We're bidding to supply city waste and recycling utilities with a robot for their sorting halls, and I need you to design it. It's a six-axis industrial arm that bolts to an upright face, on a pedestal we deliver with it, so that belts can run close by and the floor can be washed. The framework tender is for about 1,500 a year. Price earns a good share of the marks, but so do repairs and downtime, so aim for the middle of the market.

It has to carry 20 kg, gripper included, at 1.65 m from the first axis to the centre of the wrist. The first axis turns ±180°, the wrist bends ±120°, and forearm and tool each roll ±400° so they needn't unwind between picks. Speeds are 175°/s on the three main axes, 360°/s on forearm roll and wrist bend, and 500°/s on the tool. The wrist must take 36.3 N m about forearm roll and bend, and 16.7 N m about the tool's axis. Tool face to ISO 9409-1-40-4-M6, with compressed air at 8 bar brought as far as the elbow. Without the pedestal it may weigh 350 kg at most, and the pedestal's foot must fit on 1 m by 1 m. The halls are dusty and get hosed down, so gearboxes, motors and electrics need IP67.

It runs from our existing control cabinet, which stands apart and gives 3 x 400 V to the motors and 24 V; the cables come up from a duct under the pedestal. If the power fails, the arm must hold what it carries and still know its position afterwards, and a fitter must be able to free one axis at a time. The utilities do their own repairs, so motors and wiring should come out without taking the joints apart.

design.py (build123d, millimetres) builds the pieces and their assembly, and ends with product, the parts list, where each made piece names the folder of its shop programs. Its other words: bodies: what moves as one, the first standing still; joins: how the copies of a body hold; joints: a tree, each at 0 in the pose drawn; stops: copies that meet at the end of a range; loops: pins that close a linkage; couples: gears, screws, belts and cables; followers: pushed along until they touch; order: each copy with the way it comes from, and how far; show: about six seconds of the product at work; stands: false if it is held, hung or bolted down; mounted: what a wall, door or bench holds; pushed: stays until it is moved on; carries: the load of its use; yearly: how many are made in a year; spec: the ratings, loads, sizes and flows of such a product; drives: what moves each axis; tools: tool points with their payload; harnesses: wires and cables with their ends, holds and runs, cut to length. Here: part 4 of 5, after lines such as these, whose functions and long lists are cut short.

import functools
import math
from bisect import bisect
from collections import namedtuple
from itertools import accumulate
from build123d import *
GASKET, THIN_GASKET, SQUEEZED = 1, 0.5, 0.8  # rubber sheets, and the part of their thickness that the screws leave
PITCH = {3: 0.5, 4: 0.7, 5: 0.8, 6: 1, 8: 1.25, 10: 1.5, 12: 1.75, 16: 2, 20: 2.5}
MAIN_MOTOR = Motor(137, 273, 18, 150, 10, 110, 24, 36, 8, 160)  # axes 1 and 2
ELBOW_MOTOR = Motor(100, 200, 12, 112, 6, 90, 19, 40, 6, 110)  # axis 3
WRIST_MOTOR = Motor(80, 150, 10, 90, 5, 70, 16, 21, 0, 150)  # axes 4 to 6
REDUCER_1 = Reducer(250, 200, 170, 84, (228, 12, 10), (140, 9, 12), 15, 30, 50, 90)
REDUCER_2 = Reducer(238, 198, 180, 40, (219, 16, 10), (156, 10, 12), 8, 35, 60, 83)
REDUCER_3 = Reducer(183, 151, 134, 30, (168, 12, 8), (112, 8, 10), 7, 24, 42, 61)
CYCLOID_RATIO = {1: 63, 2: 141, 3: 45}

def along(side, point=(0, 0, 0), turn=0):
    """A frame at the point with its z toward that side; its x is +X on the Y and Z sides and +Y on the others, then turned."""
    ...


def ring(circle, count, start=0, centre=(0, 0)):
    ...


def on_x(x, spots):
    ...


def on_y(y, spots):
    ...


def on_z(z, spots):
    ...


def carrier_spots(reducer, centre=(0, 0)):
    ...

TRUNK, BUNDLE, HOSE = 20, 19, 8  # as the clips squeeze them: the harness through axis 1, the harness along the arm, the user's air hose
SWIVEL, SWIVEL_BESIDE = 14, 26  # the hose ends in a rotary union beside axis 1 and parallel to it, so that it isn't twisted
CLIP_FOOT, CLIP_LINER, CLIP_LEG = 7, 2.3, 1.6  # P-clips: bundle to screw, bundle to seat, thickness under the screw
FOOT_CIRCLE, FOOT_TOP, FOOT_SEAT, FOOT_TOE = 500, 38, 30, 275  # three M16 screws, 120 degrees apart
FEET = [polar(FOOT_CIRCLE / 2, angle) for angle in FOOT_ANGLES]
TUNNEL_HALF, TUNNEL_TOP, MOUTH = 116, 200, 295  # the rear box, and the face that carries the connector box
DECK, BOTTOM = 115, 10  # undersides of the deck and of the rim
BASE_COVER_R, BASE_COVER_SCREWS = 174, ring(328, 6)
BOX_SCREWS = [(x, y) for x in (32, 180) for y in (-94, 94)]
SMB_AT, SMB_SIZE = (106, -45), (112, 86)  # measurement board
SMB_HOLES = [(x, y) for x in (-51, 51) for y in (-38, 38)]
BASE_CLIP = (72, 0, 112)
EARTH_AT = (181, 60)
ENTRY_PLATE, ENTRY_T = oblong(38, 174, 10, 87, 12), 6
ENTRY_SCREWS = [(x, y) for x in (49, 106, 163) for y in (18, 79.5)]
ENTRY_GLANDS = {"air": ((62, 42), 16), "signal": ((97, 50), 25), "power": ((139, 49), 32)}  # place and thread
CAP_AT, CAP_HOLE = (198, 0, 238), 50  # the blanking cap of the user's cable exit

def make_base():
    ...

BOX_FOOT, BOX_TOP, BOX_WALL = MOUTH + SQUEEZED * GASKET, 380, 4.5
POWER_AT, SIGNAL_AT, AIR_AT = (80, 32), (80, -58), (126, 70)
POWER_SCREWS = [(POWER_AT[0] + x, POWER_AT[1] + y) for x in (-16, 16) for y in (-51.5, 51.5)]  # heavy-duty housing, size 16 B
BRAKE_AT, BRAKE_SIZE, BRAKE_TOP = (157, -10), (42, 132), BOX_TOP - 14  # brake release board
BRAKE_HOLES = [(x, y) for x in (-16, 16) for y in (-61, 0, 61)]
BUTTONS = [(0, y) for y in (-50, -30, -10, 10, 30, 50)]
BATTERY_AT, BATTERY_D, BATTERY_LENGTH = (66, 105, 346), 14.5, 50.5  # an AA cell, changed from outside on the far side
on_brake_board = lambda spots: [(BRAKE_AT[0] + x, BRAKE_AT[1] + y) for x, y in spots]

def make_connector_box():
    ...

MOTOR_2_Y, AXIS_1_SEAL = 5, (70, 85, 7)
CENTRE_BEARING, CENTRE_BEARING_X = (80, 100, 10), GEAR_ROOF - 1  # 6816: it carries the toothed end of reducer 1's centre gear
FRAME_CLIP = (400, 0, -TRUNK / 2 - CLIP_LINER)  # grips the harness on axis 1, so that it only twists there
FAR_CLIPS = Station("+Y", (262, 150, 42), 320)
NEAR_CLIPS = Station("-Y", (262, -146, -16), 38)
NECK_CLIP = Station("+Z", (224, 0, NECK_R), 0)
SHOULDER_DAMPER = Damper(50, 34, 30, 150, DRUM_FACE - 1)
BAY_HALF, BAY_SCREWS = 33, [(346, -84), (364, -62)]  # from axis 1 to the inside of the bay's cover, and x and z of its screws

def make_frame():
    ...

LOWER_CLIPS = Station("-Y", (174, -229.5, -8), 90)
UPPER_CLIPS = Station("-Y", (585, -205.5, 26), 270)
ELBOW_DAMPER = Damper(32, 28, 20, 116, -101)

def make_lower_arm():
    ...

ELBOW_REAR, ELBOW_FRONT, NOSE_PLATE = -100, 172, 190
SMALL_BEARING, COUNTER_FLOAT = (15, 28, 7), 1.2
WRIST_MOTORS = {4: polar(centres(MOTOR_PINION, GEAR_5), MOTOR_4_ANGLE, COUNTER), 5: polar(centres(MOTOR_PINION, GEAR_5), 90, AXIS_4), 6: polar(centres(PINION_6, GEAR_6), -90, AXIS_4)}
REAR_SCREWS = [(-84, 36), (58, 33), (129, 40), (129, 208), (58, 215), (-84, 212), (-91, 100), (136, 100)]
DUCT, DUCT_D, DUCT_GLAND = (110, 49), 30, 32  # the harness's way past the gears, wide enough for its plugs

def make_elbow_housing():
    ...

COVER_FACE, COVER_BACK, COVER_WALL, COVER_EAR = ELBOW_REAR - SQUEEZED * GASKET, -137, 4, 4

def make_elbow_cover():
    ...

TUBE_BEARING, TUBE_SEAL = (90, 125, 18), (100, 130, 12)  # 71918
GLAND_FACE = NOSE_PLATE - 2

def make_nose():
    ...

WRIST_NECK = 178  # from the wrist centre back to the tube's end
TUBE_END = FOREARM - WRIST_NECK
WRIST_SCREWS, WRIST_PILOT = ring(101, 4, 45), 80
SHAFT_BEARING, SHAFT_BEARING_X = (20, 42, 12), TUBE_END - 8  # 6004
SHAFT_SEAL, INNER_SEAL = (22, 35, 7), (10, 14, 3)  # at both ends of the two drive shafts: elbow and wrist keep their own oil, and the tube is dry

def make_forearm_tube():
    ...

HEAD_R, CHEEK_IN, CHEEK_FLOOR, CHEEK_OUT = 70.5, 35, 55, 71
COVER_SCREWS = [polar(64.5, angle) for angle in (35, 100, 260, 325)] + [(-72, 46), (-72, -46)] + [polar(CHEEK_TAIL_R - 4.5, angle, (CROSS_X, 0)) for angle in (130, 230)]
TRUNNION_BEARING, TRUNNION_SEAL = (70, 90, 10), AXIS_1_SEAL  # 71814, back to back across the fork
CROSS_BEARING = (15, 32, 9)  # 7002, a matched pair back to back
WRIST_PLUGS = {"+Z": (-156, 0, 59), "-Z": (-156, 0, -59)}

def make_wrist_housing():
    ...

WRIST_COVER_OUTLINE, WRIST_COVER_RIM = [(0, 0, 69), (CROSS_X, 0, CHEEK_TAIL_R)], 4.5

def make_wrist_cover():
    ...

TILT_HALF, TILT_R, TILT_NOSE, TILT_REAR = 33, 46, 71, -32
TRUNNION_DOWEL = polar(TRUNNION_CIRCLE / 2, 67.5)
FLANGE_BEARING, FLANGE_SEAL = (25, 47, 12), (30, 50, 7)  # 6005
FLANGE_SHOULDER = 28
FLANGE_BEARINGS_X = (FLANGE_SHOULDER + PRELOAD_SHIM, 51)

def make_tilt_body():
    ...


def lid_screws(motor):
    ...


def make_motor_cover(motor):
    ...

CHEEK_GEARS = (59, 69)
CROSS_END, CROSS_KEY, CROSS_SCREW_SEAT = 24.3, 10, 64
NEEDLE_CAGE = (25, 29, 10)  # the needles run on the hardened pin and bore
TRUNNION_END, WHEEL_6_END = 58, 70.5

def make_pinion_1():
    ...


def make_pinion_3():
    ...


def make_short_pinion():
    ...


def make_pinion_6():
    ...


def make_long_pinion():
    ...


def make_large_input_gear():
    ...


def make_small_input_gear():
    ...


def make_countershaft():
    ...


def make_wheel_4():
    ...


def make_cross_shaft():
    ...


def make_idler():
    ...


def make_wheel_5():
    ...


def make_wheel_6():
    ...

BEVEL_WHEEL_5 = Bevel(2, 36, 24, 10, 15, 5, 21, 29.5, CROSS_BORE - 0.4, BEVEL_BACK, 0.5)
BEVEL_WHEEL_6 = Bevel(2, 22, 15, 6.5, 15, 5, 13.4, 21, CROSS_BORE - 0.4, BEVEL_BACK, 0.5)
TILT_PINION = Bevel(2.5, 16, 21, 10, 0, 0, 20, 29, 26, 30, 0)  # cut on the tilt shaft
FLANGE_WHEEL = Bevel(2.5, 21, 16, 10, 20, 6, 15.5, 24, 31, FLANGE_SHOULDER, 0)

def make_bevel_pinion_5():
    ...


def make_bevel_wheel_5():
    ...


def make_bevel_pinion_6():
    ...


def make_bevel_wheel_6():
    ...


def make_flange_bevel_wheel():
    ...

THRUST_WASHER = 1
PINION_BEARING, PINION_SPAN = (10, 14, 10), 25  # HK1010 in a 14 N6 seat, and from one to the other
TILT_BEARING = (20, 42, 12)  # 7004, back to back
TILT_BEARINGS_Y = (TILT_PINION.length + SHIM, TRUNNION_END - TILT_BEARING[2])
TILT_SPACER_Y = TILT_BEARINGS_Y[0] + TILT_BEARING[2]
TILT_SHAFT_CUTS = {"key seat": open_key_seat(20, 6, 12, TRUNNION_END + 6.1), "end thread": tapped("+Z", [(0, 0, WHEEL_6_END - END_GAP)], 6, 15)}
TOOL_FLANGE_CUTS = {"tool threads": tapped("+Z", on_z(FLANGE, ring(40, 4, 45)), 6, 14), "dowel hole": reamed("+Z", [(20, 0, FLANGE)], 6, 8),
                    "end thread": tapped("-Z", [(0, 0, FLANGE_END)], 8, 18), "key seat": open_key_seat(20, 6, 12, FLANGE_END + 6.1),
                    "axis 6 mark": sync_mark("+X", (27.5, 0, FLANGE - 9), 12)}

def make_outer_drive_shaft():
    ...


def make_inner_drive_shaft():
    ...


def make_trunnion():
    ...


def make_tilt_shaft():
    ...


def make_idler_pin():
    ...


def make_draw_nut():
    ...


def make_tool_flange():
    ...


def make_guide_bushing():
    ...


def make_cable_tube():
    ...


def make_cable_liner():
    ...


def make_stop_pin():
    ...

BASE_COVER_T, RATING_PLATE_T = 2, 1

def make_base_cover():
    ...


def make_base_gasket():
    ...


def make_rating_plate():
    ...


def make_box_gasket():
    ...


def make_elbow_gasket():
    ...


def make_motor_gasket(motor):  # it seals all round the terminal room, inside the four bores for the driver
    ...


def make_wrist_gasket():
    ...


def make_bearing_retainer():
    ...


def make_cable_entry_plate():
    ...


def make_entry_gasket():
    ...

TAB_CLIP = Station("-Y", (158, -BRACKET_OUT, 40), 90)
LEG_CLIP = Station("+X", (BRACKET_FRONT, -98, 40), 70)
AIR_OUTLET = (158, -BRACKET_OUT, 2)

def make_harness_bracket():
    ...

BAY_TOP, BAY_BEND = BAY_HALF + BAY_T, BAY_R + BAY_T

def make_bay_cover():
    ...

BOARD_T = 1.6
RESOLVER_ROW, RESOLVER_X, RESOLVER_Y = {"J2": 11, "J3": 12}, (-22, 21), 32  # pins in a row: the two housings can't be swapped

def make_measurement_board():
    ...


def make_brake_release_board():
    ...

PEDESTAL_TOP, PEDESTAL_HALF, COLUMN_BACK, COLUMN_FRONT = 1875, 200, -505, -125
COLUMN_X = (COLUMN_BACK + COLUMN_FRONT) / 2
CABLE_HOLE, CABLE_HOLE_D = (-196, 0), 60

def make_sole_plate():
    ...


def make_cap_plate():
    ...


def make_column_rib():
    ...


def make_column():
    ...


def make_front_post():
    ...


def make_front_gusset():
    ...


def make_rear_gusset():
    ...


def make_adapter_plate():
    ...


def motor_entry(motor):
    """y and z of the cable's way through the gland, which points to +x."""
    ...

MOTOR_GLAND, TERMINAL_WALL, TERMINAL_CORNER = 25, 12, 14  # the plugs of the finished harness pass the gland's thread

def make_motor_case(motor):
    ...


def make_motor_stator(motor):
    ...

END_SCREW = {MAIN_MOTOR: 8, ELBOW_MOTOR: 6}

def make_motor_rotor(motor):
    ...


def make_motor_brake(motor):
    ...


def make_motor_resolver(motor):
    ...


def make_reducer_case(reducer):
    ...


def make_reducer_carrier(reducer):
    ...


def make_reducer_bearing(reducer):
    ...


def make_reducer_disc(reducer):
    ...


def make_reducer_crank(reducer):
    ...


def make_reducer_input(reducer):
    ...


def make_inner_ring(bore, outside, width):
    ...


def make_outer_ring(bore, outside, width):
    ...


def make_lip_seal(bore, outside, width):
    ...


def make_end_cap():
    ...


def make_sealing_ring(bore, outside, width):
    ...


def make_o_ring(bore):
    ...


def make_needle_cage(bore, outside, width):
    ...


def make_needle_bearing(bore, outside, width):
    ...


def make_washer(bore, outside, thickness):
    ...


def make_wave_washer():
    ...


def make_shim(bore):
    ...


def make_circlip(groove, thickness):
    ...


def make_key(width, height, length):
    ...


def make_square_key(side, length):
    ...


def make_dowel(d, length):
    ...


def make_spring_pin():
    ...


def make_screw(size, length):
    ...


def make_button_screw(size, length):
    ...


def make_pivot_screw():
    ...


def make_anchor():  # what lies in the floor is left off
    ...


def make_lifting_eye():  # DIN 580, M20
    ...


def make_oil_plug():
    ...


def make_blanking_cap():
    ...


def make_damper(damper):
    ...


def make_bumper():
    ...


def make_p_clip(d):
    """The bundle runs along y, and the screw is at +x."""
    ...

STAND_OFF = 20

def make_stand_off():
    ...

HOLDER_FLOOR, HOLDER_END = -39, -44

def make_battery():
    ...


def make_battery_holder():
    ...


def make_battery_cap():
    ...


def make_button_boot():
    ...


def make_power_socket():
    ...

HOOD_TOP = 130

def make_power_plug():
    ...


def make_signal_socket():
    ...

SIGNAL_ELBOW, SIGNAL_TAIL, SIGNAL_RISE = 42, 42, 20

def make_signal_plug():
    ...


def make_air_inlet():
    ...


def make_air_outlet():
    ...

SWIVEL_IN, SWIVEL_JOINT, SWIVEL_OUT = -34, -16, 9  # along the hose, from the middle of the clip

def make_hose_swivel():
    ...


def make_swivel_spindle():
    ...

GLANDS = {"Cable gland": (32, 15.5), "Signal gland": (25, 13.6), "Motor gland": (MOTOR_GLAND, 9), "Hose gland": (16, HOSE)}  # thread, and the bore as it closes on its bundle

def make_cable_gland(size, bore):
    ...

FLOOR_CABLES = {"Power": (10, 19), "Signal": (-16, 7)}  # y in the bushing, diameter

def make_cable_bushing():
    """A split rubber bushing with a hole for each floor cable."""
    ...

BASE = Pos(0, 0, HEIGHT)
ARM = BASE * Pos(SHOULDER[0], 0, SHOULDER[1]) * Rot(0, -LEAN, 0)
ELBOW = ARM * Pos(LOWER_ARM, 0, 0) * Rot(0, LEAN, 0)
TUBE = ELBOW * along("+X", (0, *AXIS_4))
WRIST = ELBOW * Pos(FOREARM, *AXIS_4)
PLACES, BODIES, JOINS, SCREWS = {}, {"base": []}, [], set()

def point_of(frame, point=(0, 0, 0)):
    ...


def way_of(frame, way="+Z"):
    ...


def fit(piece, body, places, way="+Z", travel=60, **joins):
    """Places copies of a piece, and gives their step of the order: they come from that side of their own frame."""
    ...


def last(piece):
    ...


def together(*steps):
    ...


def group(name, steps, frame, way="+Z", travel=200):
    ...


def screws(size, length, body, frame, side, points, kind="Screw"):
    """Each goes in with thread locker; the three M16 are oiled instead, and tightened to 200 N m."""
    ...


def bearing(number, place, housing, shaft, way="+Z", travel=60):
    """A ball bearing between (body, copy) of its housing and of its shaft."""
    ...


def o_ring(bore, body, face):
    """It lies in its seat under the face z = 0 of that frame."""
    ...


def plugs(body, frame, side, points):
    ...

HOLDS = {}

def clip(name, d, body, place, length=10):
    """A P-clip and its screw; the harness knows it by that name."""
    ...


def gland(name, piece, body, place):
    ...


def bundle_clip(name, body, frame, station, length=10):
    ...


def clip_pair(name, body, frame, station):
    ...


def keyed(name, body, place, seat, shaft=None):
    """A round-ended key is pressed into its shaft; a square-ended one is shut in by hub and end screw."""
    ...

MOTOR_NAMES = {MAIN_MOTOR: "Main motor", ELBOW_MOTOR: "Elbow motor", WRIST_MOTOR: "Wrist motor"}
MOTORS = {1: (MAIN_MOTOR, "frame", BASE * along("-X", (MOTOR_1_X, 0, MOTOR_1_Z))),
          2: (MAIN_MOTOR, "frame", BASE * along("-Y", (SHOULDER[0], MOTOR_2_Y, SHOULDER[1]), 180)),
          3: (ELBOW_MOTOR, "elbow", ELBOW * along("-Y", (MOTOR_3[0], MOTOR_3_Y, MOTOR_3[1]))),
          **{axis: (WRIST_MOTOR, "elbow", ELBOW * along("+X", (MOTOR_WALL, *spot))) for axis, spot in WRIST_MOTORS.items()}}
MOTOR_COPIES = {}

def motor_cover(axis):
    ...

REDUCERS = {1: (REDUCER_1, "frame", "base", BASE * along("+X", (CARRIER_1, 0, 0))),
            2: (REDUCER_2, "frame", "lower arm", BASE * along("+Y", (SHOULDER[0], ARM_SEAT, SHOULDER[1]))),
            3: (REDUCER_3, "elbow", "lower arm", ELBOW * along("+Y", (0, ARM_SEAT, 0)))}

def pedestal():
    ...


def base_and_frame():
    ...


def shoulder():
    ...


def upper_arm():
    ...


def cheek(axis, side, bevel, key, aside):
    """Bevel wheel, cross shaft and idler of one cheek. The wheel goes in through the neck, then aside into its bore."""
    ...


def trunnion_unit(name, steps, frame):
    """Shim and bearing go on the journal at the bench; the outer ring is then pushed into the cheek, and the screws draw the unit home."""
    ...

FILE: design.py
def wrist():
    # Bevel room, cheeks and tilt body share one filling of oil through the oil ways and the tilt shaft's open bearings; the trunnions sit on flange sealant.
    front, far, near = (WRIST * along(side) for side in ("+X", "+Y", "-Y"))
    steps = [fit("Wrist housing", "forearm", WRIST), *cheek(6, "-Y", BEVEL_WHEEL_6, 18, 20), *cheek(5, "+Y", BEVEL_WHEEL_5, CROSS_KEY, -22)]
    tilt, flange, shaft, carrier = ("tilt body", "Tilt body-1"), ("flange", "Tool flange-1"), ("tilt shaft", "Tilt shaft-1"), ("tilt body", "Trunnion-1")
    tilt_unit = [fit("Tilt body", "tilt body", WRIST),
                 bearing(6005, front * Pos(0, 0, FLANGE_BEARINGS_X[1]), tilt, flange),
                 fit("Seal 30", "tilt body", front * along("-Z", (0, 0, TILT_NOSE)), "-Z", press=tilt[1]),
                 fit("Tool flange", "flange", front, travel=80),
                 bearing(6005, front * Pos(0, 0, FLANGE_BEARINGS_X[0]), tilt, flange, "-Z", 80),
                 fit("Shim 25", "flange", front * Pos(0, 0, FLANGE_SHOULDER), "-Z", 80),
                 fit("Key 6x12", "flange", front * along("+X", TOOL_FLANGE_CUTS["key seat"].points[0]), "-Y", 80),
                 fit("Flange bevel wheel", "flange", front, "-Z", 80, press=flange[1]),
                 fit("End washer 8", "flange", front * Pos(0, 0, FLANGE_WHEEL.front - 4), "-Z"),
                 screws(8, 20, "flange", front, "-Z", [(0, 0, FLANGE_WHEEL.front - 4)]),
                 fit("End cap", "tilt body", front * Pos(0, 0, TILT_REAR), "-Z", press=tilt[1])]
    trunnion = [fit("Trunnion", "tilt body", near),
                bearing(7004, near * Pos(0, 0, TILT_BEARINGS_Y[0]), carrier, shaft, "-Z"),
                fit("Shim 20", "tilt shaft", near * Pos(0, 0, TILT_PINION.length), "-Z"),
                fit("Tilt shaft", "tilt shaft", near, "-Z"),
                fit("Bearing spacer", "tilt shaft", near * Pos(0, 0, TILT_SPACER_Y)),
                bearing(7004, near * Pos(0, 0, TILT_BEARINGS_Y[1]), carrier, shaft),
                keyed("Key 6x12", "tilt shaft", near, TILT_SHAFT_CUTS["key seat"])]
    steps += [*group("tilt unit", tilt_unit, front, travel=130), fit("Dowel 4x12", "tilt body", far * Pos(*TRUNNION_DOWEL, TILT_HALF - 6), press=tilt[1]),
              *trunnion_unit("Wheel 5", [fit("Wheel 5", "tilt body", far)], far), *trunnion_unit("Trunnion", trunnion, near),
              fit("Wheel 6", "wheel 6", near), fit("End washer 6", "tilt shaft", near * Pos(0, 0, WHEEL_6_END)), screws(6, 16, "tilt shaft", near, "+Z", [(0, 0, WHEEL_6_END + 3)])]
    for side in (far, near):
        cover = side * Pos(0, 0, CHEEK_OUT + SQUEEZED * THIN_GASKET)
        steps += [fit("Wrist gasket", "forearm", side * Pos(0, 0, CHEEK_OUT)), fit("Wrist cover", "forearm", cover),
                  screws(4, 12, "forearm", cover, "+Z", on_z(WRIST_COVER_RIM, COVER_SCREWS), "Button screw")]
    steps += [*(plugs("forearm", WRIST, side, [point]) for side, point in WRIST_PLUGS.items()), o_ring(84, "forearm", front * along("-Z", (0, 0, -WRIST_NECK)))]
    fixings = []  # washers and screws are laid into the tube's pockets from the side
    for spot in WRIST_SCREWS:
        out = way_of(TUBE, (*spot, 0))
        for step, back in ((fit("Washer M8", "forearm", TUBE * Pos(*spot, TUBE_END - 16.6)), 1), (screws(8, 30, "forearm", TUBE, "-Z", [(*spot, TUBE_END - 16.6)]), 32)):
            fixings.append({"put": step["put"], "path": [[-back, 0, 0], [60 * v for v in out]]})
    return group("wrist", steps, front, travel=100) + fixings


SMB = BASE * Pos(*SMB_AT, MOUTH + STAND_OFF)
BRAKE_BOARD = BASE * Pos(*BRAKE_AT, BRAKE_TOP - BOARD_T)
on_box = lambda spot: BASE * Pos(*spot, BOX_TOP)
BATTERY_HOLDER = BASE * along("+Y", BATTERY_AT)


def electrics():
    plate = BASE * Pos(0, 0, MOUTH + SQUEEZED * GASKET)
    entry = [fit("Cable entry plate", "base", plate)]
    for piece, (name, (spot, _)) in zip(("Hose gland", "Signal gland", "Cable gland"), ENTRY_GLANDS.items()):
        entry.append(gland(f"{name} entry", piece, "base", plate * along("-Z", (*spot, 0))))
    return [screws(5, 8, "base", BASE, "+Z", [(*EARTH_AT, MOUTH + 1)]), fit("Entry gasket", "base", BASE * Pos(0, 0, MOUTH)),
            *group("cable entry", entry, BASE, travel=60), screws(4, 12, "base", plate, "+Z", on_z(ENTRY_T, ENTRY_SCREWS)),
            fit("Stand-off", "base", [SMB * Pos(*spot, -STAND_OFF) for spot in SMB_HOLES]),
            fit("Measurement board", "base", SMB), screws(3, 6, "base", SMB, "+Z", on_z(BOARD_T, SMB_HOLES))]


def arm_glands():
    """The harness comes finished and tested, with the entry plate on it. It is fed in from the base, plugs first, and these are then screwed home."""
    return [*(gland(f"fork {axis}", "Motor gland", body, place * along("+X", (motor.side / 2, *motor_entry(motor)))) for axis, (motor, body, place) in MOTORS.items() if motor is not WRIST_MOTOR),
            gland("gland", "Cable gland", "elbow", ELBOW * along("+X", (GLAND_FACE, *DUCT)))]


SWIVEL_CLIP = BASE * Pos(0, -SWIVEL_BESIDE, 0) * along("+Z", FRAME_CLIP, -90)
HOSE_SWIVEL = SWIVEL_CLIP * along("+Y", (0, 0, SWIVEL / 2 + CLIP_LINER))


def hose_swivel():
    steps = [together(fit("Hose swivel", "frame", HOSE_SWIVEL), fit("Swivel spindle", "frame", HOSE_SWIVEL)), fit(f"P-clip {SWIVEL}", "frame", SWIVEL_CLIP, "+Y", clamp="Hose swivel-1")]
    return [*group("hose swivel", steps, SWIVEL_CLIP, travel=45), {**screws(5, 10, "frame", SWIVEL_CLIP, "+Z", [(SWIVEL / 2 + CLIP_FOOT, 0, CLIP_LEG)]), "travel": 70}]


def harness_clips():
    """They are closed round the harness on the finished arm, so that it can be changed with every joint left together."""
    return [*clip("base", TRUNK, "base", BASE * along("-X", BASE_CLIP)), *clip("frame", TRUNK, "frame", BASE * along("+Z", FRAME_CLIP, 90)), *hose_swivel(),
            *clip_pair("far", "frame", BASE, FAR_CLIPS), *bundle_clip("neck", "frame", BASE, NECK_CLIP), *clip_pair("near", "frame", BASE, NEAR_CLIPS),
            *clip_pair("lower", "lower arm", ARM, LOWER_CLIPS), *clip_pair("upper", "lower arm", ARM, UPPER_CLIPS),
            *bundle_clip("tab", "elbow", ELBOW, TAB_CLIP, 8), *bundle_clip("leg", "elbow", ELBOW, LEG_CLIP, 8)]


def covers():
    """Every lead to the connector box has a service loop: the box is wired while it lies open beside its seat.
    The power wires are drawn out through its cut-out and landed on the socket outside, which is screwed down last."""
    box = [fit("Connector box", "base", BASE),
           fit("Signal socket", "base", on_box(SIGNAL_AT)), fit("Air inlet", "base", on_box(AIR_AT)),
           *(fit(piece, "base", BATTERY_HOLDER) for piece in ("Battery holder", "Battery", "Battery cap")),
           fit("Button boot", "base", [on_box(spot) for spot in on_brake_board(BUTTONS)], press="Connector box-1"),
           fit("Brake release board", "base", BRAKE_BOARD, "-Z", 100), screws(3, 8, "base", BRAKE_BOARD, "-Z", on_z(0, BRAKE_HOLES))]
    under = BASE * along("-X", (BOTTOM, 0, 0))
    bay = fit("Bay cover", "frame", BASE * along("-Z", (0, 0, BAY_TOP)))  # it goes in under motor 1, down over the harness, and back to the liner
    return [{"put": bay["put"], "path": [[5, 0, 0], [0, 0, 32], [0, 160, 0]]}, screws(5, 12, "frame", BASE, "+Y", on_y(BAY_TOP, BAY_SCREWS), "Button screw"),
            *motor_cover(1), *motor_cover(2), *motor_cover(3), fit("Blanking cap", "base", BASE * along("+X", CAP_AT), travel=25, press="Base-1"),
            fit("Elbow gasket", "elbow", ELBOW * along("+X", (ELBOW_REAR - GASKET, 0, 0)), "-Z"), fit("Elbow cover", "elbow", ELBOW, "-X"),
            screws(5, 12, "elbow", ELBOW, "-X", on_x(COVER_FACE - COVER_EAR, REAR_SCREWS), "Button screw"),
            fit("Box gasket", "base", BASE * Pos(0, 0, MOUTH)), *group("connector box", box, BASE, travel=100),
            screws(6, 20, "base", BASE, "+Z", on_z(BOX_FOOT + 10, BOX_SCREWS)),
            fit("Power socket", "base", on_box(POWER_AT)), screws(4, 10, "base", BASE, "+Z", on_z(BOX_TOP + 4, POWER_SCREWS)),
            fit("Base gasket", "base", under), fit("Base cover", "base", under * Pos(0, 0, SQUEEZED * GASKET)),
            screws(5, 12, "base", under, "+Z", on_z(SQUEEZED * GASKET + BASE_COVER_T, BASE_COVER_SCREWS), "Button screw")]


ORDER = [*pedestal(),
         *group("robot", [*base_and_frame(), *shoulder(), *upper_arm(), *wrist(), *electrics(), *arm_glands(), *harness_clips(), *covers()], BASE, "+X"),
         *({"put": step["put"], "path": [[115, 0, 0], [0, *spot]]} for spot in FEET
           for step in (fit("Washer M16", "base", BASE * along("+X", (FOOT_SEAT, *spot))), screws(16, 60, "base", BASE, "+X", [(FOOT_SEAT + 3, *spot)]))),
         fit("Power plug", "base", on_box(POWER_AT)), fit("Signal plug", "base", on_box(SIGNAL_AT))]


# ================================================================ electrics
# The cabinet stands apart and is left out. Its rails, each fused there, come in by the two floor cables:
#   six servo amplifiers, 3 x 400 V: 10 A (24 A peak) to motors 1 and 2, 4 A (10 A) to motor 3, 1.7 A to motors 4 to 6, power socket pins 1 to 24 with their earths;
#   all motors give 1.43 N m an ampere, and so 86 V at 1000 rpm; each amplifier's current limit keeps its axis to the listed peak;
#   24 V 3.3 A from the brake relay (pin 25) and from the rail of the release buttons (pin 26), 0 V on pin 27, through the brake release board to each brake;
#   the loop of the six thermistors (pins 28, 29), to the axis computer;
#   24 V 0.1 A and RS-422 by the signal socket, to the measurement board, which feeds and reads the six resolvers;
#   without the 24 V it goes on counting turns: from its 0.5 F store while the brakes stop the arm, then in pulses from a 3.6 V battery behind two blocking diodes.
# Every single wire of the main harness is insulated for 600 V. Each resolver winding has a thin screened pair of its own, which bears 660 degrees of twist a metre;
# axis 1 asks 600 at most. A motor's three screens meet in a solder sleeve, whose one pigtail earths them at the board.
# Each motor has its own earth wire; pin 30 earths the base at a screw of its own, and the socket's housing earths the connector box.
# The stop buttons of cabinet and pendant open the motor contactors and the brake relay, so that all six brakes close.
HEAVY_WIRE, LIGHT_WIRE = "1.5 mm2 PTFE flex 600 V", "0.75 mm2 flex 600 V"
SUPPLY = {1: (HEAVY_WIRE, 10, 0.8), 2: (HEAVY_WIRE, 10, 0.8), 3: (LIGHT_WIRE, 4, 0.5), **dict.fromkeys(WRIST_MOTORS, (LIGHT_WIRE, 1.7, 0.4))}  # phase wire, phase amps, brake amps
FINE_WIRE = "0.25 mm2 PTFE flex 600 V"
RESOLVER_PAIR = {"kind": "2x0.14 PTFE twisted-pair screened robot cable with drain wire", "d": 2.7}
HEAVY_CONTACTS = {"amps": 13, "mm2": 1.5}  # the high-current crimp contacts of the motor plugs
TAILS = {1: (110, 110), 2: (110, 110), 3: (76, 75), 4: (70, 112), 5: (80, 100), 6: (70, 90)}  # from each fork to the power plug and to the resolver plug
WRIST_SOCKETS = {4: (-7, 11), 5: (7, -11), 6: (7, -11)}
BRAKE_PINS = ["BRAKE", "BRAKE_PB", *(f"BRAKE{axis}" for axis in SUPPLY), *["0V"] * 8]
LINK_PINS = ["+24V", "GND", "TX+", "TX-", "RX+", "RX-"]
resolver_plug = lambda axis: "J2" if axis < 4 else "J3"
resolver_nets = lambda axis: [f"{pair}{leg}" for pair in ("EXC_A" if axis < 4 else "EXC_B", f"SIN{axis}", f"COS{axis}") for leg in "+-"] + ["SCREEN"]


def resolver_pins(axis):
    """Each twisted pair has a column of the plug; the screens follow the pairs."""
    place, row = (axis - 1) % 3, RESOLVER_ROW[resolver_plug(axis)]
    return [3 * place + 1 + k // 2 + k % 2 * row for k in range(6)] + [(10, 11, 10 + row)[place]]


def led(frame, *points):
    return [point_of(frame, point) for point in points]


def covered(cover, *via):
    return {"via": list(via), "cover": cover}


def wire_end(copy, by, frame, point, out, **more):
    return {"on": copy, "by": by, "at": point_of(frame, point), "out": way_of(frame, out), **more}


def wire_hold(frame, point, way, **more):
    return {"at": point_of(frame, point), "along": way_of(frame, way), **more}


def motor_wiring():
    """For each motor: a power plug and a resolver plug, the fork before them, and their wires."""
    ends, runs, wires, cables = {}, [], [], []
    thermistor = "power.28"
    for axis, (motor, _, place) in MOTORS.items():
        case, (wire, amps, brake_amps), plug = MOTOR_COPIES[axis][0], SUPPLY[axis], f"motor {axis}"
        if motor is WRIST_MOTOR:
            sockets, out, row = [(x, 0, -motor.length - 10) for x in WRIST_SOCKETS[axis]], "-Z", "+X"
        else:
            y, z = motor_entry(motor)
            sockets, out, row = [(25 - motor.side / 2, y + beside, z + 4) for beside in (18, 2)], "+X", "+Y"
        for name, by, socket, length in zip((plug, f"resolver {axis}"), ("Mini-Fit 2x4", "Micro-Fit 2x4"), sockets, TAILS[axis]):
            ends[name] = wire_end(case, by, place, socket, out, row=way_of(place, row), keyed="by the length of its branch, and a label",
                                  fitted_in_place=True)  # all housings go on at the harness bench, once the glands are threaded
            runs.append([f"fork {axis}", length, name])
        ends[plug].update(HEAVY_CONTACTS)
        plus, minus = (2, 5) if axis < 4 else (4, 6)
        free = [pin for pin in range(1, 7) if pin not in (plus, minus)]
        for k, (net, colour) in enumerate(((f"U{axis}", "brown"), (f"V{axis}", "black"), (f"W{axis}", "grey"), ("PE", "green-yellow"))):
            wires.append([net, f"power.{4 * axis - 3 + k}", f"{plug}.{free[k]}", f"{wire} {colour}", amps * (k < 3)])
        wires += [[f"BRAKE{axis}", f"brakes.{2 + axis}", f"{plug}.{plus}", f"{FINE_WIRE} red", brake_amps], ["0V", f"brakes.{10 + axis}", f"{plug}.{minus}", f"{FINE_WIRE} blue", brake_amps],
                  [f"PTC{axis}", thermistor, f"{plug}.7", f"{FINE_WIRE} white"]]
        thermistor = f"{plug}.8"
        colours = "white", "brown", "green", "yellow", "grey", "pink", "black"
        cores = [[net, str(pin), str(k + 1), colour, 0.03] for k, (net, pin, colour) in enumerate(zip(resolver_nets(axis), resolver_pins(axis), colours))]
        cables += [{**RESOLVER_PAIR, "from": resolver_plug(axis), "to": f"resolver {axis}", "cores": pair} for pair in (cores[:2], cores[2:4], cores[4:])]
    return ends, runs, wires + [["PTC7", thermistor, "power.29", f"{FINE_WIRE} white"]], cables


HOSE_CLIPS = [name for name in HOLDS if name.endswith("hose")]


def main_harness():
    ends, runs, wires, cables = motor_wiring()
    contacts = {str(k + 1): point_of(BASE, (POWER_AT[0] + 6 * (k % 4) - 9, POWER_AT[1] + 7 * (k // 4) - 24.5, BOX_TOP - 12)) for k in range(30)}
    return {
        "name": "Main harness", "after": last("Screw M3x6"),
        "ends": {**ends,
                 "power": wire_end("Power socket-1", "spring", on_box(POWER_AT), (0, 0, -12), "-Z", pins=contacts),
                 "earth": wire_end("Screw M5x8-1", "ring M5", BASE, (*EARTH_AT, MOUTH), "-Y", row=[0, 0, 1]),
                 "brakes": {"board": "Brake release board-1", "ref": "J1", "fitted_in_place": True},
                 **{ref: {"board": "Measurement board-1", "ref": ref, "fitted_in_place": True} for ref in RESOLVER_ROW}},
        "holds": {**{name: hold for name, hold in HOLDS.items() if name not in ("air entry", *HOSE_CLIPS)},
                  "box": wire_hold(BASE, (166, 4, 338), "-Y"), "lid": wire_hold(BASE, (84, -14, 338), (-0.2, 1, 0)),
                  "tunnel": wire_hold(BASE, (58, 4, 160), "+Z"), "bay": wire_hold(BASE, (446, 62, 4), "+Y"),
                  "elbow": wire_hold(ELBOW, (216, -35, 15), (0.25, 1, -0.3)), "motor room": wire_hold(ELBOW, (10, 92, 47), (1, 0.35, 0)),
                  "fork 4": wire_hold(ELBOW, (-88, 92, 48), (-1, 0, 0.2)), "fork 5": wire_hold(ELBOW, (-112, 48, 132), (0, -0.5, 1)), "fork 6": wire_hold(ELBOW, (-88, 64, 56), (-1, -0.2, 0.1))},
        "runs": [["tunnel", 175, "power entry", 85, *led(BASE, (150, 40, 330)), "box", 150, *led(BASE, (158, -36, 340), (126, -56, 340), (95, -40, 339)), "lid", 66, "power"],
                 ["lid", 100, *led(BASE, (96, 12, 334), (128, 18, 332)), "brakes"], ["box", 110, *led(BASE, (176, -14, 322), (180, 10, 306)), "earth"],
                 ["tunnel", 155, "signal entry", 64, "J2"], ["signal entry", 71, "J3"],
                 ["tunnel", 49, "base", 660, *led(BASE, (50, 30, 40), (42, 55, -30), (48, 10, -60), (70, -8, -20), (130, 0, 0), (300, 0, 0)), "frame"],  # greased and unbound through axis 1, so that each wire twists by itself
                 covered("orange sleeve", "frame", 88, "bay"),
                 covered("orange sleeve", "bay", 325, *led(BASE, (452, 130, 35), (490, 152, 90), (555, 140, 150)), "fork 1"),
                 covered("sleeve", "bay", 375, *led(BASE, (400, 160, -10), (315, 215, -70), (305, 250, -112)), "fork 2"),
                 covered("orange sleeve", "bay", 270, *led(BASE, (415, 135, -8), (335, 162, -12)), "far", 225, *led(BASE, (226, 115, 122)), "neck", 275, *led(BASE, (222, -108, 116), (232, -156, 35)), "near"),
                 covered("sleeve", "near", 440, *led(BASE, (320, -185, -88), (400, -238, -148), (510, -256, -162)), "lower",
                         421, *led(ARM, (280, -241, 12), (390, -236, 44), (500, -227, 34)), "upper",
                         287, *led(ELBOW, (-30, -232, 10), (60, -244, 28)), "tab", 195, *led(ELBOW, (214, -222, 44), (212, -150, 50)), "leg", 69, "elbow",
                         220, *led(ELBOW, (256, 45, 14), (250, 100, 44)), "gland"),
                 covered("sleeve", "elbow", 280, *led(ELBOW, (226, 50, -30), (200, 135, -58)), "fork 3"),
                 covered("ties", "gland", 195, *led(ELBOW, (80, *DUCT)), "motor room", 205, *led(ELBOW, (-80, 76, 48), (-116, 68, 90)), "fork 5"),
                 ["motor room", 105, "fork 4"], ["motor room", 110, "fork 6"],
                 *runs],
        "wires": [*wires, ["PE", "power.30", "earth.1", "1.5 mm2 flex green-yellow"],
                  *([net, f"power.{25 + k}", f"brakes.{pin}", f"0.75 mm2 flex {colour}", 3.3] for k, (net, pin, colour) in enumerate((("BRAKE", 1, "red"), ("BRAKE_PB", 2, "orange"), ("0V", 9, "blue"))))],
        "cables": cables}


def air_hose(name, start, end, holds, *via):
    return {"name": name, "after": last("Screw M3x6"), "ends": {"in": start, "out": end}, "holds": {hold: HOLDS[hold] for hold in holds},
            "runs": [["in", *via, "out"]], "cables": [{"kind": "PU hose 8x5 orange", "d": HOSE, "from": "in", "to": "out"}]}

def floor_cable(name, by, kind, plug, out, length, *points, **more):
    """From a plug on the connector box down through the pedestal into the floor duct, where it goes on to the cabinet."""
    y, d = FLOOR_CABLES[name]
    through = Pos(CABLE_HOLE[0], y, PEDESTAL_TOP)
    return {"name": f"{name} cable",
            "ends": {"robot": wire_end(f"{name} socket-1", by, BASE, plug, out, drawn=f"{name} plug-1", **more), "cabinet": {"by": "open", "at": [COLUMN_X, y, 0], "out": [0, 0, 1]}},
            "holds": {"bushing": wire_hold(through, (0, 0, -6), "+Z", by="Cable bushing-1")},
            "runs": [["robot", length, *led(BASE, *points), "bushing", 1876, "cabinet"]], "cables": [{"kind": kind, "d": d, "from": "robot", "to": "cabinet"}]}


signal_way = (-math.cos(math.radians(SIGNAL_RISE)), 0, math.sin(math.radians(SIGNAL_RISE)))
HARNESSES = [
    main_harness(),
    air_hose("Base hose", wire_end("Air inlet-1", "fitting", on_box(AIR_AT), (0, 0, -16), "-Z"), wire_end("Swivel spindle-1", "fitting", HOSE_SWIVEL, (0, 0, SWIVEL_IN), "-Z"), ["air entry"],
             295, *led(BASE, (123, 48, 338), (118, 10, 346), (112, -22, 355), (82, -40, 357), (54, -18, 353), (57, 22, 338)), "air entry",
             880, *led(BASE, (52, 44, 170), (40, 60, 70), (30, 80, -30), (28, 20, -92), (36, -50, -62), (64, -46, -14), (130, -19, -3), (300, -19, -3))),
    air_hose("Arm hose", wire_end("Hose swivel-1", "fitting", HOSE_SWIVEL, (0, 0, SWIVEL_OUT), "+Z"), wire_end("Air outlet-1", "fitting", ELBOW * along("-Y", AIR_OUTLET), (-20, 0, 11), "-X"), HOSE_CLIPS,
             375, *led(BASE, (455, -6, 6), (460, 62, 20), (415, 125, 18), (335, 154, 16)), "far hose", 490, *led(BASE, (240, 115, 122), (236, 0, 176), (238, -110, 115), (246, -146, 50)), "near hose",
             420, *led(BASE, (335, -180, -75), (410, -236, -130), (510, -252, -142)), "lower hose",
             420, *led(ARM, (230, -238, 11), (290, -224, 4), (350, -212, -2), (430, -220, 8), (510, -220, 6)), "upper hose", 264, *led(ELBOW, (-30, -224, -8), (60, -240, -4))),
    {"name": "Signal link", "after": last("Screw M3x6"),
     "ends": {"board": {"board": "Measurement board-1", "ref": "J1"},
              "socket": wire_end("Signal socket-1", "solder", on_box(SIGNAL_AT), (0, 0, -10), "-Z", pins={str(k + 1): point_of(on_box(SIGNAL_AT), (*spot, -10)) for k, spot in enumerate(ring(9, 6))})},
     "runs": [covered("twisted", "board", 280, *led(BASE, (110, -88, 345), (55, -84, 338), (35, -60, 334), (33, -25, 342), (36, -30, 362), (42, -62, 356), (68, -66, 346)), "socket")],
     "wires": [[net, f"socket.{k + 1}", f"board.{k + 1}", f"0.25 mm2 flex {colour}", 0.1] for k, (net, colour) in enumerate(zip(LINK_PINS, ("red", "blue", "white", "brown", "green", "yellow")))]},
    {"name": "Battery lead", "after": last("Screw M3x6"),
     "ends": {"board": {"board": "Measurement board-1", "ref": "J4"}, "cell": wire_end("Battery holder-1", "solder", BATTERY_HOLDER, (0, 0, HOLDER_END), "-Z", row=[1, 0, 0], pitch=8)},
     "runs": [covered("twisted", "cell", 270, *led(BASE, (52, 48, 354), (38, 72, 350), (32, 66, 318), (31, 0, 312), (32, -10, 330), (36, 20, 345), (42, -5, 348)), "board")],
     "wires": [["VBAT", "cell.1", "board.1", "AWG26 red"], ["GND", "cell.2", "board.2", "AWG26 black"]]},
    floor_cable("Power", "heavy-duty 32", "robot power cable grey", (*POWER_AT, BOX_TOP + HOOD_TOP), "+Z", 490, (55, 30, 560), (-15, 24, 575), (-130, 14, 505), (-185, 10, 410), fitted_in_place=True),
    floor_cable("Signal", "M23 12", "robot signal cable grey", tuple(Vector(*SIGNAL_AT, BOX_TOP + SIGNAL_ELBOW) + Vector(signal_way) * SIGNAL_TAIL), signal_way, 400, (-10, -52, 475), (-50, -38, 545), (-120, -22, 520), (-180, -16, 420)),
]


def placed(name, piece):
    return [place * piece for place in PLACES[name]]


if __name__ == "__main__":
    assembly = Compound(children=[
        *placed("Sole plate", make_sole_plate()),  # Sole plate
        *placed("Column", make_column()),  # Column
        *placed("Front post", make_front_post()),  # Front post
        *placed("Front gusset", make_front_gusset()),  # Front gusset
        *placed("Rear gusset", make_rear_gusset()),  # Rear gusset
        *placed("Column rib", make_column_rib()),  # Column rib
        *placed("Lifting eye", make_lifting_eye()),  # Lifting eye
        *placed("Cap plate", make_cap_plate()),  # Cap plate
        *placed("Adapter plate", make_adapter_plate()),  # Adapter plate
        *placed("Anchor bolt", make_anchor()),  # Anchor bolt
        *placed("Guide bushing", make_guide_bushing()),  # Guide bushing
        *placed("Cable bushing", make_cable_bushing()),  # Cable bushing
        *placed("Frame", make_frame()),  # Frame
        *placed("Reducer 1 case", make_reducer_case(REDUCER_1)),  # Reducer 1 case
        *placed("Reducer 1 carrier", make_reducer_carrier(REDUCER_1)),  # Reducer 1 carrier
        *placed("Reducer 1 input gear", make_reducer_input(REDUCER_1)),  # Reducer 1 input gear
        *placed("Reducer 1 main bearing", make_reducer_bearing(REDUCER_1)),  # Reducer 1 main bearing
        *placed("Reducer 1 disc", make_reducer_disc(REDUCER_1)),  # Reducer 1 disc
        *placed("Reducer 1 crank", make_reducer_crank(REDUCER_1)),  # Reducer 1 crank
        *placed("Stop pin", make_stop_pin()),  # Stop pin
        *placed("Pivot screw", make_pivot_screw()),  # Pivot screw
        *placed("Oil plug", make_oil_plug()),  # Oil plug
        *placed("Damper", make_damper(SHOULDER_DAMPER)),  # Damper
        *placed("Elbow damper", make_damper(ELBOW_DAMPER)),  # Elbow damper
        *placed("Base", make_base()),  # Base
        *placed("Rating plate", make_rating_plate()),  # Rating plate
        *placed("Cable tube", make_cable_tube()),  # Cable tube
        *placed("Cable liner", make_cable_liner()),  # Cable liner
        *placed("Main motor case", make_motor_case(MAIN_MOTOR)),  # Main motor case
        *placed("Main motor stator", make_motor_stator(MAIN_MOTOR)),  # Main motor stator
        *placed("Main motor brake", make_motor_brake(MAIN_MOTOR)),  # Main motor brake
        *placed("Main motor resolver", make_motor_resolver(MAIN_MOTOR)),  # Main motor resolver
        *placed("Main motor rotor", make_motor_rotor(MAIN_MOTOR)),  # Main motor rotor
        *placed("Pinion 1", make_pinion_1()),  # Pinion 1
        *placed("Lower arm", make_lower_arm()),  # Lower arm
        *placed("Reducer 2 case", make_reducer_case(REDUCER_2)),  # Reducer 2 case
        *placed("Reducer 2 carrier", make_reducer_carrier(REDUCER_2)),  # Reducer 2 carrier
        *placed("Reducer 2 input gear", make_reducer_input(REDUCER_2)),  # Reducer 2 input gear
        *placed("Reducer 2 main bearing", make_reducer_bearing(REDUCER_2)),  # Reducer 2 main bearing
        *placed("Reducer 2 disc", make_reducer_disc(REDUCER_2)),  # Reducer 2 disc
        *placed("Reducer 2 crank", make_reducer_crank(REDUCER_2)),  # Reducer 2 crank
        *placed("Bumper", make_bumper()),  # Bumper
        *placed("Countershaft", make_countershaft()),  # Countershaft
        *placed("Large input gear", make_large_input_gear()),  # Large input gear
        *placed("Elbow housing", make_elbow_housing()),  # Elbow housing
        *placed("Outer drive shaft", make_outer_drive_shaft()),  # Outer drive shaft
        *placed("Bush", make_washer(10.04, 12, 10)),  # Bush
        *placed("Needle bearing", make_needle_bearing(*PINION_BEARING)),  # Needle bearing
        *placed("Bevel pinion 5", make_bevel_pinion_5()),  # Bevel pinion 5
        *placed("Inner drive shaft", make_inner_drive_shaft()),  # Inner drive shaft
        *placed("Bevel pinion 6", make_bevel_pinion_6()),  # Bevel pinion 6
        *placed("Thrust washer", make_washer(10.1, 17, THRUST_WASHER)),  # Thrust washer
        *placed("Nose", make_nose()),  # Nose
        *placed("Forearm tube", make_forearm_tube()),  # Forearm tube
        *placed("Wheel 4", make_wheel_4()),  # Wheel 4
        *placed("Small input gear", make_small_input_gear()),  # Small input gear
        *placed("Wrist motor case", make_motor_case(WRIST_MOTOR)),  # Wrist motor case
        *placed("Wrist motor stator", make_motor_stator(WRIST_MOTOR)),  # Wrist motor stator
        *placed("Wrist motor brake", make_motor_brake(WRIST_MOTOR)),  # Wrist motor brake
        *placed("Wrist motor resolver", make_motor_resolver(WRIST_MOTOR)),  # Wrist motor resolver
        *placed("Wrist motor rotor", make_motor_rotor(WRIST_MOTOR)),  # Wrist motor rotor
        *placed("Short pinion", make_short_pinion()),  # Short pinion
        *placed("Pinion 6", make_pinion_6()),  # Pinion 6
        *placed("Long pinion", make_long_pinion()),  # Long pinion
        *placed("Reducer 3 case", make_reducer_case(REDUCER_3)),  # Reducer 3 case
        *placed("Reducer 3 carrier", make_reducer_carrier(REDUCER_3)),  # Reducer 3 carrier
        *placed("Reducer 3 input gear", make_reducer_input(REDUCER_3)),  # Reducer 3 input gear
        *placed("Reducer 3 main bearing", make_reducer_bearing(REDUCER_3)),  # Reducer 3 main bearing
        *placed("Reducer 3 disc", make_reducer_disc(REDUCER_3)),  # Reducer 3 disc
        *placed("Reducer 3 crank", make_reducer_crank(REDUCER_3)),  # Reducer 3 crank
        *placed("Elbow motor case", make_motor_case(ELBOW_MOTOR)),  # Elbow motor case
        *placed("Elbow motor stator", make_motor_stator(ELBOW_MOTOR)),  # Elbow motor stator
        *placed("Elbow motor brake", make_motor_brake(ELBOW_MOTOR)),  # Elbow motor brake
        *placed("Elbow motor resolver", make_motor_resolver(ELBOW_MOTOR)),  # Elbow motor resolver
        *placed("Elbow motor rotor", make_motor_rotor(ELBOW_MOTOR)),  # Elbow motor rotor
        *placed("Pinion 3", make_pinion_3()),  # Pinion 3
        *placed("Cable gland", make_cable_gland(*GLANDS["Cable gland"])),  # Cable gland
        *placed("Signal gland", make_cable_gland(*GLANDS["Signal gland"])),  # Signal gland
        *placed("Motor gland", make_cable_gland(*GLANDS["Motor gland"])),  # Motor gland
        *placed("Hose gland", make_cable_gland(*GLANDS["Hose gland"])),  # Hose gland
        *placed("Harness bracket", make_harness_bracket()),  # Harness bracket
        *placed("Air outlet", make_air_outlet()),  # Air outlet
        *placed("Hose swivel", make_hose_swivel()),  # Hose swivel
        *placed("Swivel spindle", make_swivel_spindle()),  # Swivel spindle
        *placed("Wrist housing", make_wrist_housing()),  # Wrist housing
        *placed("Bevel wheel 6", make_bevel_wheel_6()),  # Bevel wheel 6
        *placed("Cross shaft", make_cross_shaft()),  # Cross shaft
        *placed("Draw nut", make_draw_nut()),  # Draw nut
        *placed("Bearing retainer", make_bearing_retainer()),  # Bearing retainer
        *placed("Idler washer", make_washer(25.1, 35, CHEEK_GEARS[0] - CHEEK_FLOOR)),  # Idler washer
        *placed("Idler", make_idler()),  # Idler
        *placed("Needle cage", make_needle_cage(*NEEDLE_CAGE)),  # Needle cage
        *placed("Idler pin", make_idler_pin()),  # Idler pin
        *placed("Bevel wheel 5", make_bevel_wheel_5()),  # Bevel wheel 5
        *placed("Tilt body", make_tilt_body()),  # Tilt body
        *placed("Tool flange", make_tool_flange()),  # Tool flange
        *placed("Flange bevel wheel", make_flange_bevel_wheel()),  # Flange bevel wheel
        *placed("End cap", make_end_cap()),  # End cap
        *placed("Trunnion", make_trunnion()),  # Trunnion
        *placed("Tilt shaft", make_tilt_shaft()),  # Tilt shaft
        *placed("Bearing spacer", make_washer(20.1, 26, TILT_BEARINGS_Y[1] - TILT_SPACER_Y)),  # Bearing spacer
        *placed("Wheel 5", make_wheel_5()),  # Wheel 5
        *placed("Wheel 6", make_wheel_6()),  # Wheel 6
        *placed("Wrist gasket", make_wrist_gasket()),  # Wrist gasket
        *placed("Wrist cover", make_wrist_cover()),  # Wrist cover
        *placed("Battery", make_battery()),  # Battery
        *placed("Battery holder", make_battery_holder()),  # Battery holder
        *placed("Battery cap", make_battery_cap()),  # Battery cap
        *placed("Cable entry plate", make_cable_entry_plate()),  # Cable entry plate
        *placed("Entry gasket", make_entry_gasket()),  # Entry gasket
        *placed("Stand-off", make_stand_off()),  # Stand-off
        *placed("Measurement board", make_measurement_board()),  # Measurement board
        *placed("Connector box", make_connector_box()),  # Connector box
        *placed("Power socket", make_power_socket()),  # Power socket
        *placed("Signal socket", make_signal_socket()),  # Signal socket
        *placed("Air inlet", make_air_inlet()),  # Air inlet
        *placed("Button boot", make_button_boot()),  # Button boot
        *placed("Brake release board", make_brake_release_board()),  # Brake release board
        *placed("Bay cover", make_bay_cover()),  # Bay cover
        *placed("Main motor gasket", make_motor_gasket(MAIN_MOTOR)),  # Main motor gasket
        *placed("Main motor cover", make_motor_cover(MAIN_MOTOR)),  # Main motor cover
        *placed("Elbow motor gasket", make_motor_gasket(ELBOW_MOTOR)),  # Elbow motor gasket
        *placed("Elbow motor cover", make_motor_cover(ELBOW_MOTOR)),  # Elbow motor cover
        *placed("Blanking cap", make_blanking_cap()),  # Blanking cap
        *placed("Elbow gasket", make_elbow_gasket()),  # Elbow gasket
        *placed("Elbow cover", make_elbow_cover()),  # Elbow cover
        *placed("Box gasket", make_box_gasket()),  # Box gasket
        *placed("Base gasket", make_base_gasket()),  # Base gasket
        *placed("Base cover", make_base_cover()),  # Base cover
        *placed("Power plug", make_power_plug()),  # Power plug
        *placed("Signal plug", make_signal_plug()),  # Signal plug
        *placed("Bearing 6004 inner", make_inner_ring(*SHAFT_BEARING)),  # Bearing 6004 inner
        *placed("Bearing 6004 outer", make_outer_ring(*SHAFT_BEARING)),  # Bearing 6004 outer
        *placed("Bearing 6005 inner", make_inner_ring(*FLANGE_BEARING)),  # Bearing 6005 inner
        *placed("Bearing 6005 outer", make_outer_ring(*FLANGE_BEARING)),  # Bearing 6005 outer
        *placed("Bearing 6816 inner", make_inner_ring(*CENTRE_BEARING)),  # Bearing 6816 inner
        *placed("Bearing 6816 outer", make_outer_ring(*CENTRE_BEARING)),  # Bearing 6816 outer
        *placed("Bearing 6902 inner", make_inner_ring(*SMALL_BEARING)),  # Bearing 6902 inner
        *placed("Bearing 6902 outer", make_outer_ring(*SMALL_BEARING)),  # Bearing 6902 outer
        *placed("Bearing 7002 inner", make_inner_ring(*CROSS_BEARING)),  # Bearing 7002 inner
        *placed("Bearing 7002 outer", make_outer_ring(*CROSS_BEARING)),  # Bearing 7002 outer
        *placed("Bearing 7004 inner", make_inner_ring(*TILT_BEARING)),  # Bearing 7004 inner
        *placed("Bearing 7004 outer", make_outer_ring(*TILT_BEARING)),  # Bearing 7004 outer
        *placed("Bearing 71814 inner", make_inner_ring(*TRUNNION_BEARING)),  # Bearing 71814 inner
        *placed("Bearing 71814 outer", make_outer_ring(*TRUNNION_BEARING)),  # Bearing 71814 outer
        *placed("Bearing 71918 inner", make_inner_ring(*TUBE_BEARING)),  # Bearing 71918 inner
        *placed("Bearing 71918 outer", make_outer_ring(*TUBE_BEARING)),  # Bearing 71918 outer
        *placed("Button screw M4x12", make_button_screw(4, 12)),  # Button screw M4x12
        *placed("Button screw M5x12", make_button_screw(5, 12)),  # Button screw M5x12
        *placed("Circlip 10", make_circlip(9.6, 1)),  # Circlip 10
        *placed("Circlip 18", make_circlip(17, 1.2)),  # Circlip 18
        *placed("Dowel 4x12", make_dowel(4, 12)),  # Dowel 4x12
        *placed("Dowel 6x16", make_dowel(6, 16)),  # Dowel 6x16
        *placed("Dowel 8x20", make_dowel(8, 20)),  # Dowel 8x20
        *placed("End washer 6", make_washer(6.4, 25, 3)),  # End washer 6
        *placed("End washer 8", make_washer(8.4, 30, 4)),  # End washer 8
        *placed("Key 3x12", make_key(3, 3, 12)),  # Key 3x12
        *placed("Key 5x10", make_square_key(5, 10)),  # Key 5x10
        *placed("Key 5x18", make_square_key(5, 18)),  # Key 5x18
        *placed("Key 6x12", make_square_key(6, 12)),  # Key 6x12
        *placed("Key 6x25", make_key(6, 6, 25)),  # Key 6x25
        *placed("Key 8x25", make_key(8, 7, 25)),  # Key 8x25
        *placed("O-ring 60", make_o_ring(60)),  # O-ring 60
        *placed("O-ring 72", make_o_ring(72)),  # O-ring 72
        *placed("O-ring 84", make_o_ring(84)),  # O-ring 84
        *placed("O-ring 92", make_o_ring(92)),  # O-ring 92
        *placed("O-ring 112", make_o_ring(112)),  # O-ring 112
        *placed("O-ring 151", make_o_ring(151)),  # O-ring 151
        *placed("O-ring 198", make_o_ring(198)),  # O-ring 198
        *placed("O-ring 200", make_o_ring(200)),  # O-ring 200
        *placed("P-clip 8", make_p_clip(8)),  # P-clip 8
        *placed("P-clip 14", make_p_clip(SWIVEL)),  # P-clip 14
        *placed("P-clip 19", make_p_clip(BUNDLE)),  # P-clip 19
        *placed("P-clip 20", make_p_clip(TRUNK)),  # P-clip 20
        *placed("Screw M3x6", make_screw(3, 6)),  # Screw M3x6
        *placed("Screw M3x8", make_screw(3, 8)),  # Screw M3x8
        *placed("Screw M4x10", make_screw(4, 10)),  # Screw M4x10
        *placed("Screw M4x12", make_screw(4, 12)),  # Screw M4x12
        *placed("Screw M5x8", make_screw(5, 8)),  # Screw M5x8
        *placed("Screw M5x10", make_screw(5, 10)),  # Screw M5x10
        *placed("Screw M5x12", make_screw(5, 12)),  # Screw M5x12
        *placed("Screw M5x20", make_screw(5, 20)),  # Screw M5x20
        *placed("Screw M5x55", make_screw(5, 55)),  # Screw M5x55
        *placed("Screw M6x12", make_screw(6, 12)),  # Screw M6x12
        *placed("Screw M6x16", make_screw(6, 16)),  # Screw M6x16
        *placed("Screw M6x20", make_screw(6, 20)),  # Screw M6x20
        *placed("Screw M6x35", make_screw(6, 35)),  # Screw M6x35
        *placed("Screw M8x20", make_screw(8, 20)),  # Screw M8x20
        *placed("Screw M8x25", make_screw(8, 25)),  # Screw M8x25
        *placed("Screw M8x30", make_screw(8, 30)),  # Screw M8x30
        *placed("Screw M8x35", make_screw(8, 35)),  # Screw M8x35
        *placed("Screw M10x30", make_screw(10, 30)),  # Screw M10x30
        *placed("Screw M10x35", make_screw(10, 35)),  # Screw M10x35
        *placed("Screw M10x40", make_screw(10, 40)),  # Screw M10x40
        *placed("Screw M12x16", make_screw(12, 16)),  # Screw M12x16
        *placed("Screw M12x35", make_screw(12, 35)),  # Screw M12x35
        *placed("Screw M16x60", make_screw(16, 60)),  # Screw M16x60
        *placed("Seal 10", make_sealing_ring(*INNER_SEAL)),  # Seal 10
        *placed("Seal 22", make_lip_seal(*SHAFT_SEAL)),  # Seal 22
        *placed("Seal 30", make_lip_seal(*FLANGE_SEAL)),  # Seal 30
        *placed("Seal 70", make_lip_seal(*AXIS_1_SEAL)),  # Seal 70
        *placed("Seal 100", make_lip_seal(*TUBE_SEAL)),  # Seal 100
        *placed("Shim 10", make_shim(10)),  # Shim 10
        *placed("Shim 15", make_shim(15)),  # Shim 15
        *placed("Shim 18", make_shim(18)),  # Shim 18
        *placed("Shim 20", make_shim(20)),  # Shim 20
        *placed("Shim 25", make_shim(25)),  # Shim 25
        *placed("Shim 70", make_shim(70)),  # Shim 70
        *placed("Shim 90", make_shim(90)),  # Shim 90
        *placed("Spring pin", make_spring_pin()),  # Spring pin
        *placed("Wave washer", make_wave_washer()),  # Wave washer
        *placed("Washer M8", make_washer(8.4, 16, 1.6)),  # Washer M8
        *placed("Washer M16", make_washer(17, 30, 3)),  # Washer M16
    ])

ORANGE, WHITE = "#e8481f paint", "#ececec paint"
IRON, A356, S235, GEAR_STEEL, SHAFT_STEEL = "ductile iron", "aluminium A356", "mild steel S235", "case-hardening steel 16MnCr5", "alloy steel 42CrMo4"


def made(material, finish, *names):
    return {name: {"folder": name.lower().replace(" ", "_"), "material": material, "finish": finish} for name in names}


def bought(what, material, finish, grams, **more):
    return {"bought": what, "material": material, "finish": finish, "grams": grams, **more}


def thread(male, d, pitch, z0, z1, spots=((0, 0),)):
    return [{"male": male, "d": d, "pitch": pitch, "from": [*spot, z0], "to": [*spot, z1]} for spot in spots]


def motor_pieces(motor, rating, grams):
    name, what = MOTOR_NAMES[motor], f"AC servo motor {rating}, 400 V, 4500 rpm at most, with shaft seal, resolver, thermistor and 24 V holding brake"
    pieces = {f"{name} {part}": bought(what, material, finish, round(grams * share)) for part, material, finish, share in (
        ("case", "aluminium", "black paint" if motor is WRIST_MOTOR else ORANGE, 0.3), ("stator", "copper", "copper", 0.33), ("rotor", "steel", "bright steel", 0.23),
        ("brake", "steel", "blackened steel", 0.12), ("resolver", "steel", "brass", 0.02))}
    if motor.key:
        size = END_SCREW[motor]
        pieces[f"{name} case"]["threads"] = thread(False, 4, PITCH[4], -motor.length, 10 - motor.length, lid_screws(motor))
        pieces[f"{name} case"]["threads"].append({"male": False, "d": MOTOR_GLAND, "pitch": 1.5, "from": [motor.side / 2, *motor_entry(motor)], "to": [motor.side / 2 - TERMINAL_WALL, *motor_entry(motor)]})
        pieces[f"{name} rotor"]["threads"] = thread(False, size, PITCH[size], motor.reach, motor.reach - 20)
    return pieces


def reducer_pieces(axis, rating, *grams):
    reducer = REDUCERS[axis][0]
    what, size = f"two-stage cycloidal reducer {reducer.flange} mm, {CYCLOID_RATIO[axis]}:1, {rating} N m, with main bearings and lip seal", reducer.carrier_screws[2]
    pieces = {f"Reducer {axis} {part}": bought(what, "hardened steel", {"case": ORANGE, "carrier": "blackened steel"}.get(part, "ground steel"), weight)
              for part, weight in zip(("case", "carrier", "input gear", "main bearing", "disc", "crank"), grams)}
    pieces[f"Reducer {axis} carrier"]["threads"] = thread(False, size, PITCH[size], 0, 17, carrier_spots(reducer))
    return pieces


def bearing_pieces(kind, number, sizes, *grams):
    what = f"{kind} ball bearing {number}, {' x '.join(map(str, sizes))}"
    return {f"Bearing {number} {ring_name}": bought(what, "bearing steel", "ground steel", weight) for ring_name, weight in zip(("inner", "outer"), grams)}


def hinge(name, on, moves, frame, way="+Z", point=(0, 0, 0), **more):
    return {"name": name, "type": "hinge", "on": on, "moves": moves, "at": point_of(frame, point), "axis": way_of(frame, way), **more}


def robot_axis(number, *args, **more):
    """A driven axis; the other five are held while it runs."""
    return hinge(f"axis {number}", *args, after={f"axis {other}": 0 for other in MOTORS if other != number}, **more)


def pose(*degrees, seconds=1.3):
    return {"move": {f"axis {k + 1}": angle for k, angle in enumerate(degrees)}, "seconds": seconds}


def geared(follows, drive, follower, driver, ratio, **more):
    return {"follows": follows, "drive": drive, "ratio": ratio, "between": [follower, driver], **more}


product = {
    "name": "Wall-mounted six-axis industrial arm, 20 kg at 1.65 m",
    "yearly": 1500,
    "pieces": {
        **made(S235, WHITE, "Sole plate", "Column", "Column rib", "Front post", "Front gusset", "Rear gusset", "Cap plate", "Adapter plate"),
        **made(IRON, ORANGE, "Base", "Frame", "Lower arm", "Nose", "Forearm tube", "Wrist housing", "Tilt body"),
        **made(A356, ORANGE, "Elbow housing", "Elbow cover", "Wrist cover", "Main motor cover", "Elbow motor cover"),
        **made(A356, "#1d1d1f paint", "Connector box"),
        **made(S235, "#1d1d1f paint", "Harness bracket", "Base cover"),
        **made(S235, ORANGE, "Bay cover"),
        **made(S235, "zinc steel", "Cable entry plate"),
        **made(S235, "bright steel", "Bearing retainer"),
        **made("acetal (POM)", "white plastic", "Cable liner"),
        **made("aluminium 5052-H32", "aluminium", "Rating plate"),
        **made("rubber NBR", "black rubber", "Base gasket", "Box gasket", "Entry gasket", "Elbow gasket", "Wrist gasket", "Main motor gasket", "Elbow motor gasket"),
        **made(GEAR_STEEL, "bright steel", "Pinion 1", "Pinion 3", "Pinion 6", "Short pinion", "Long pinion", "Large input gear", "Small input gear", "Countershaft", "Wheel 4", "Cross shaft", "Idler",
               "Wheel 5", "Wheel 6", "Bevel pinion 5", "Bevel wheel 5", "Bevel pinion 6", "Bevel wheel 6", "Tilt shaft", "Flange bevel wheel", "Idler pin"),
        **made(SHAFT_STEEL, "bright steel", "Outer drive shaft", "Inner drive shaft", "Trunnion", "Draw nut"),
        **made(SHAFT_STEEL, "blackened steel", "Tool flange"),
        **made("steel C45", "bright steel", "Guide bushing"),
        **made("steel C45", "blackened steel", "Cable tube"),
        **made(SHAFT_STEEL, "zinc steel", "Stop pin"),
        **made("FR4", "green", "Measurement board", "Brake release board"),
        **motor_pieces(MAIN_MOTOR, "4.5 kW 14.3 N m 10 A", 15500), **motor_pieces(ELBOW_MOTOR, "1.8 kW 5.7 N m 4 A", 6200), **motor_pieces(WRIST_MOTOR, "750 W 2.4 N m 1.7 A", 2900),
        **reducer_pieces(1, 1500, 5300, 6200, 4500, 420, 2850, 215), **reducer_pieces(2, 1600, 4800, 6600, 1200, 420, 3300, 320), **reducer_pieces(3, 600, 2400, 3300, 1650, 300, 940, 185),
        **{f"Bearing {number} {ring_name}": {"bought": f"BEARING {number}"} for number in (6004, 6005, 6902) for ring_name in ("inner", "outer")},
        **bearing_pieces("angular contact", 71918, TUBE_BEARING, 200, 360), **bearing_pieces("angular contact", 7002, CROSS_BEARING, 11, 19),
        **bearing_pieces("angular contact", 7004, TILT_BEARING, 25, 43), **bearing_pieces("angular contact", 71814, TRUNNION_BEARING, 50, 85),
        **bearing_pieces("thin section", 6816, CENTRE_BEARING, 55, 95),
        "Needle bearing": bought("drawn cup needle bearing HK1010, 10 x 14 x 10", "bearing steel", "ground steel", 4.1),
        "Needle cage": bought("needle roller and cage assembly K 25 x 29 x 10", "bearing steel", "ground steel", 9),
        **{f"Seal {d}": bought(f"rotary shaft seal {d} x {outside} x {width}, FKM", "rubber FKM", "brown rubber", outside // 3) for d, outside, width in (SHAFT_SEAL, FLANGE_SEAL, AXIS_1_SEAL, TUBE_SEAL)},
        "Seal 10": bought("rotary shaft seal G 10 x 14 x 3, NBR", "rubber NBR", "black rubber", 0.5),
        **{f"O-ring {d}": {"bought": f"ORING {d}x2"} for d in (60, 72, 84, 92, 112, 151, 198, 200)},
        **{f"{kind} M{size}x{length}": {"bought": f"{'ISO4762' if kind == 'Screw' else 'ISO7380'} M{size}x{length}", "finish": "blackened steel" if kind == "Screw" else ORANGE} for kind, size, length in sorted(SCREWS)},
        **{f"Key {width}x{length}": bought(f"{ends}-ended parallel key {width} x {height} x {length}, hardened", "hardened steel", "bright steel", grams)
           for ends, width, height, length, grams in (("round", 3, 3, 12, 0.8), ("square", 5, 5, 10, 2), ("square", 5, 5, 18, 3.5), ("square", 6, 6, 12, 3.4), ("round", 6, 6, 25, 6.7), ("round", 8, 7, 25, 10))},
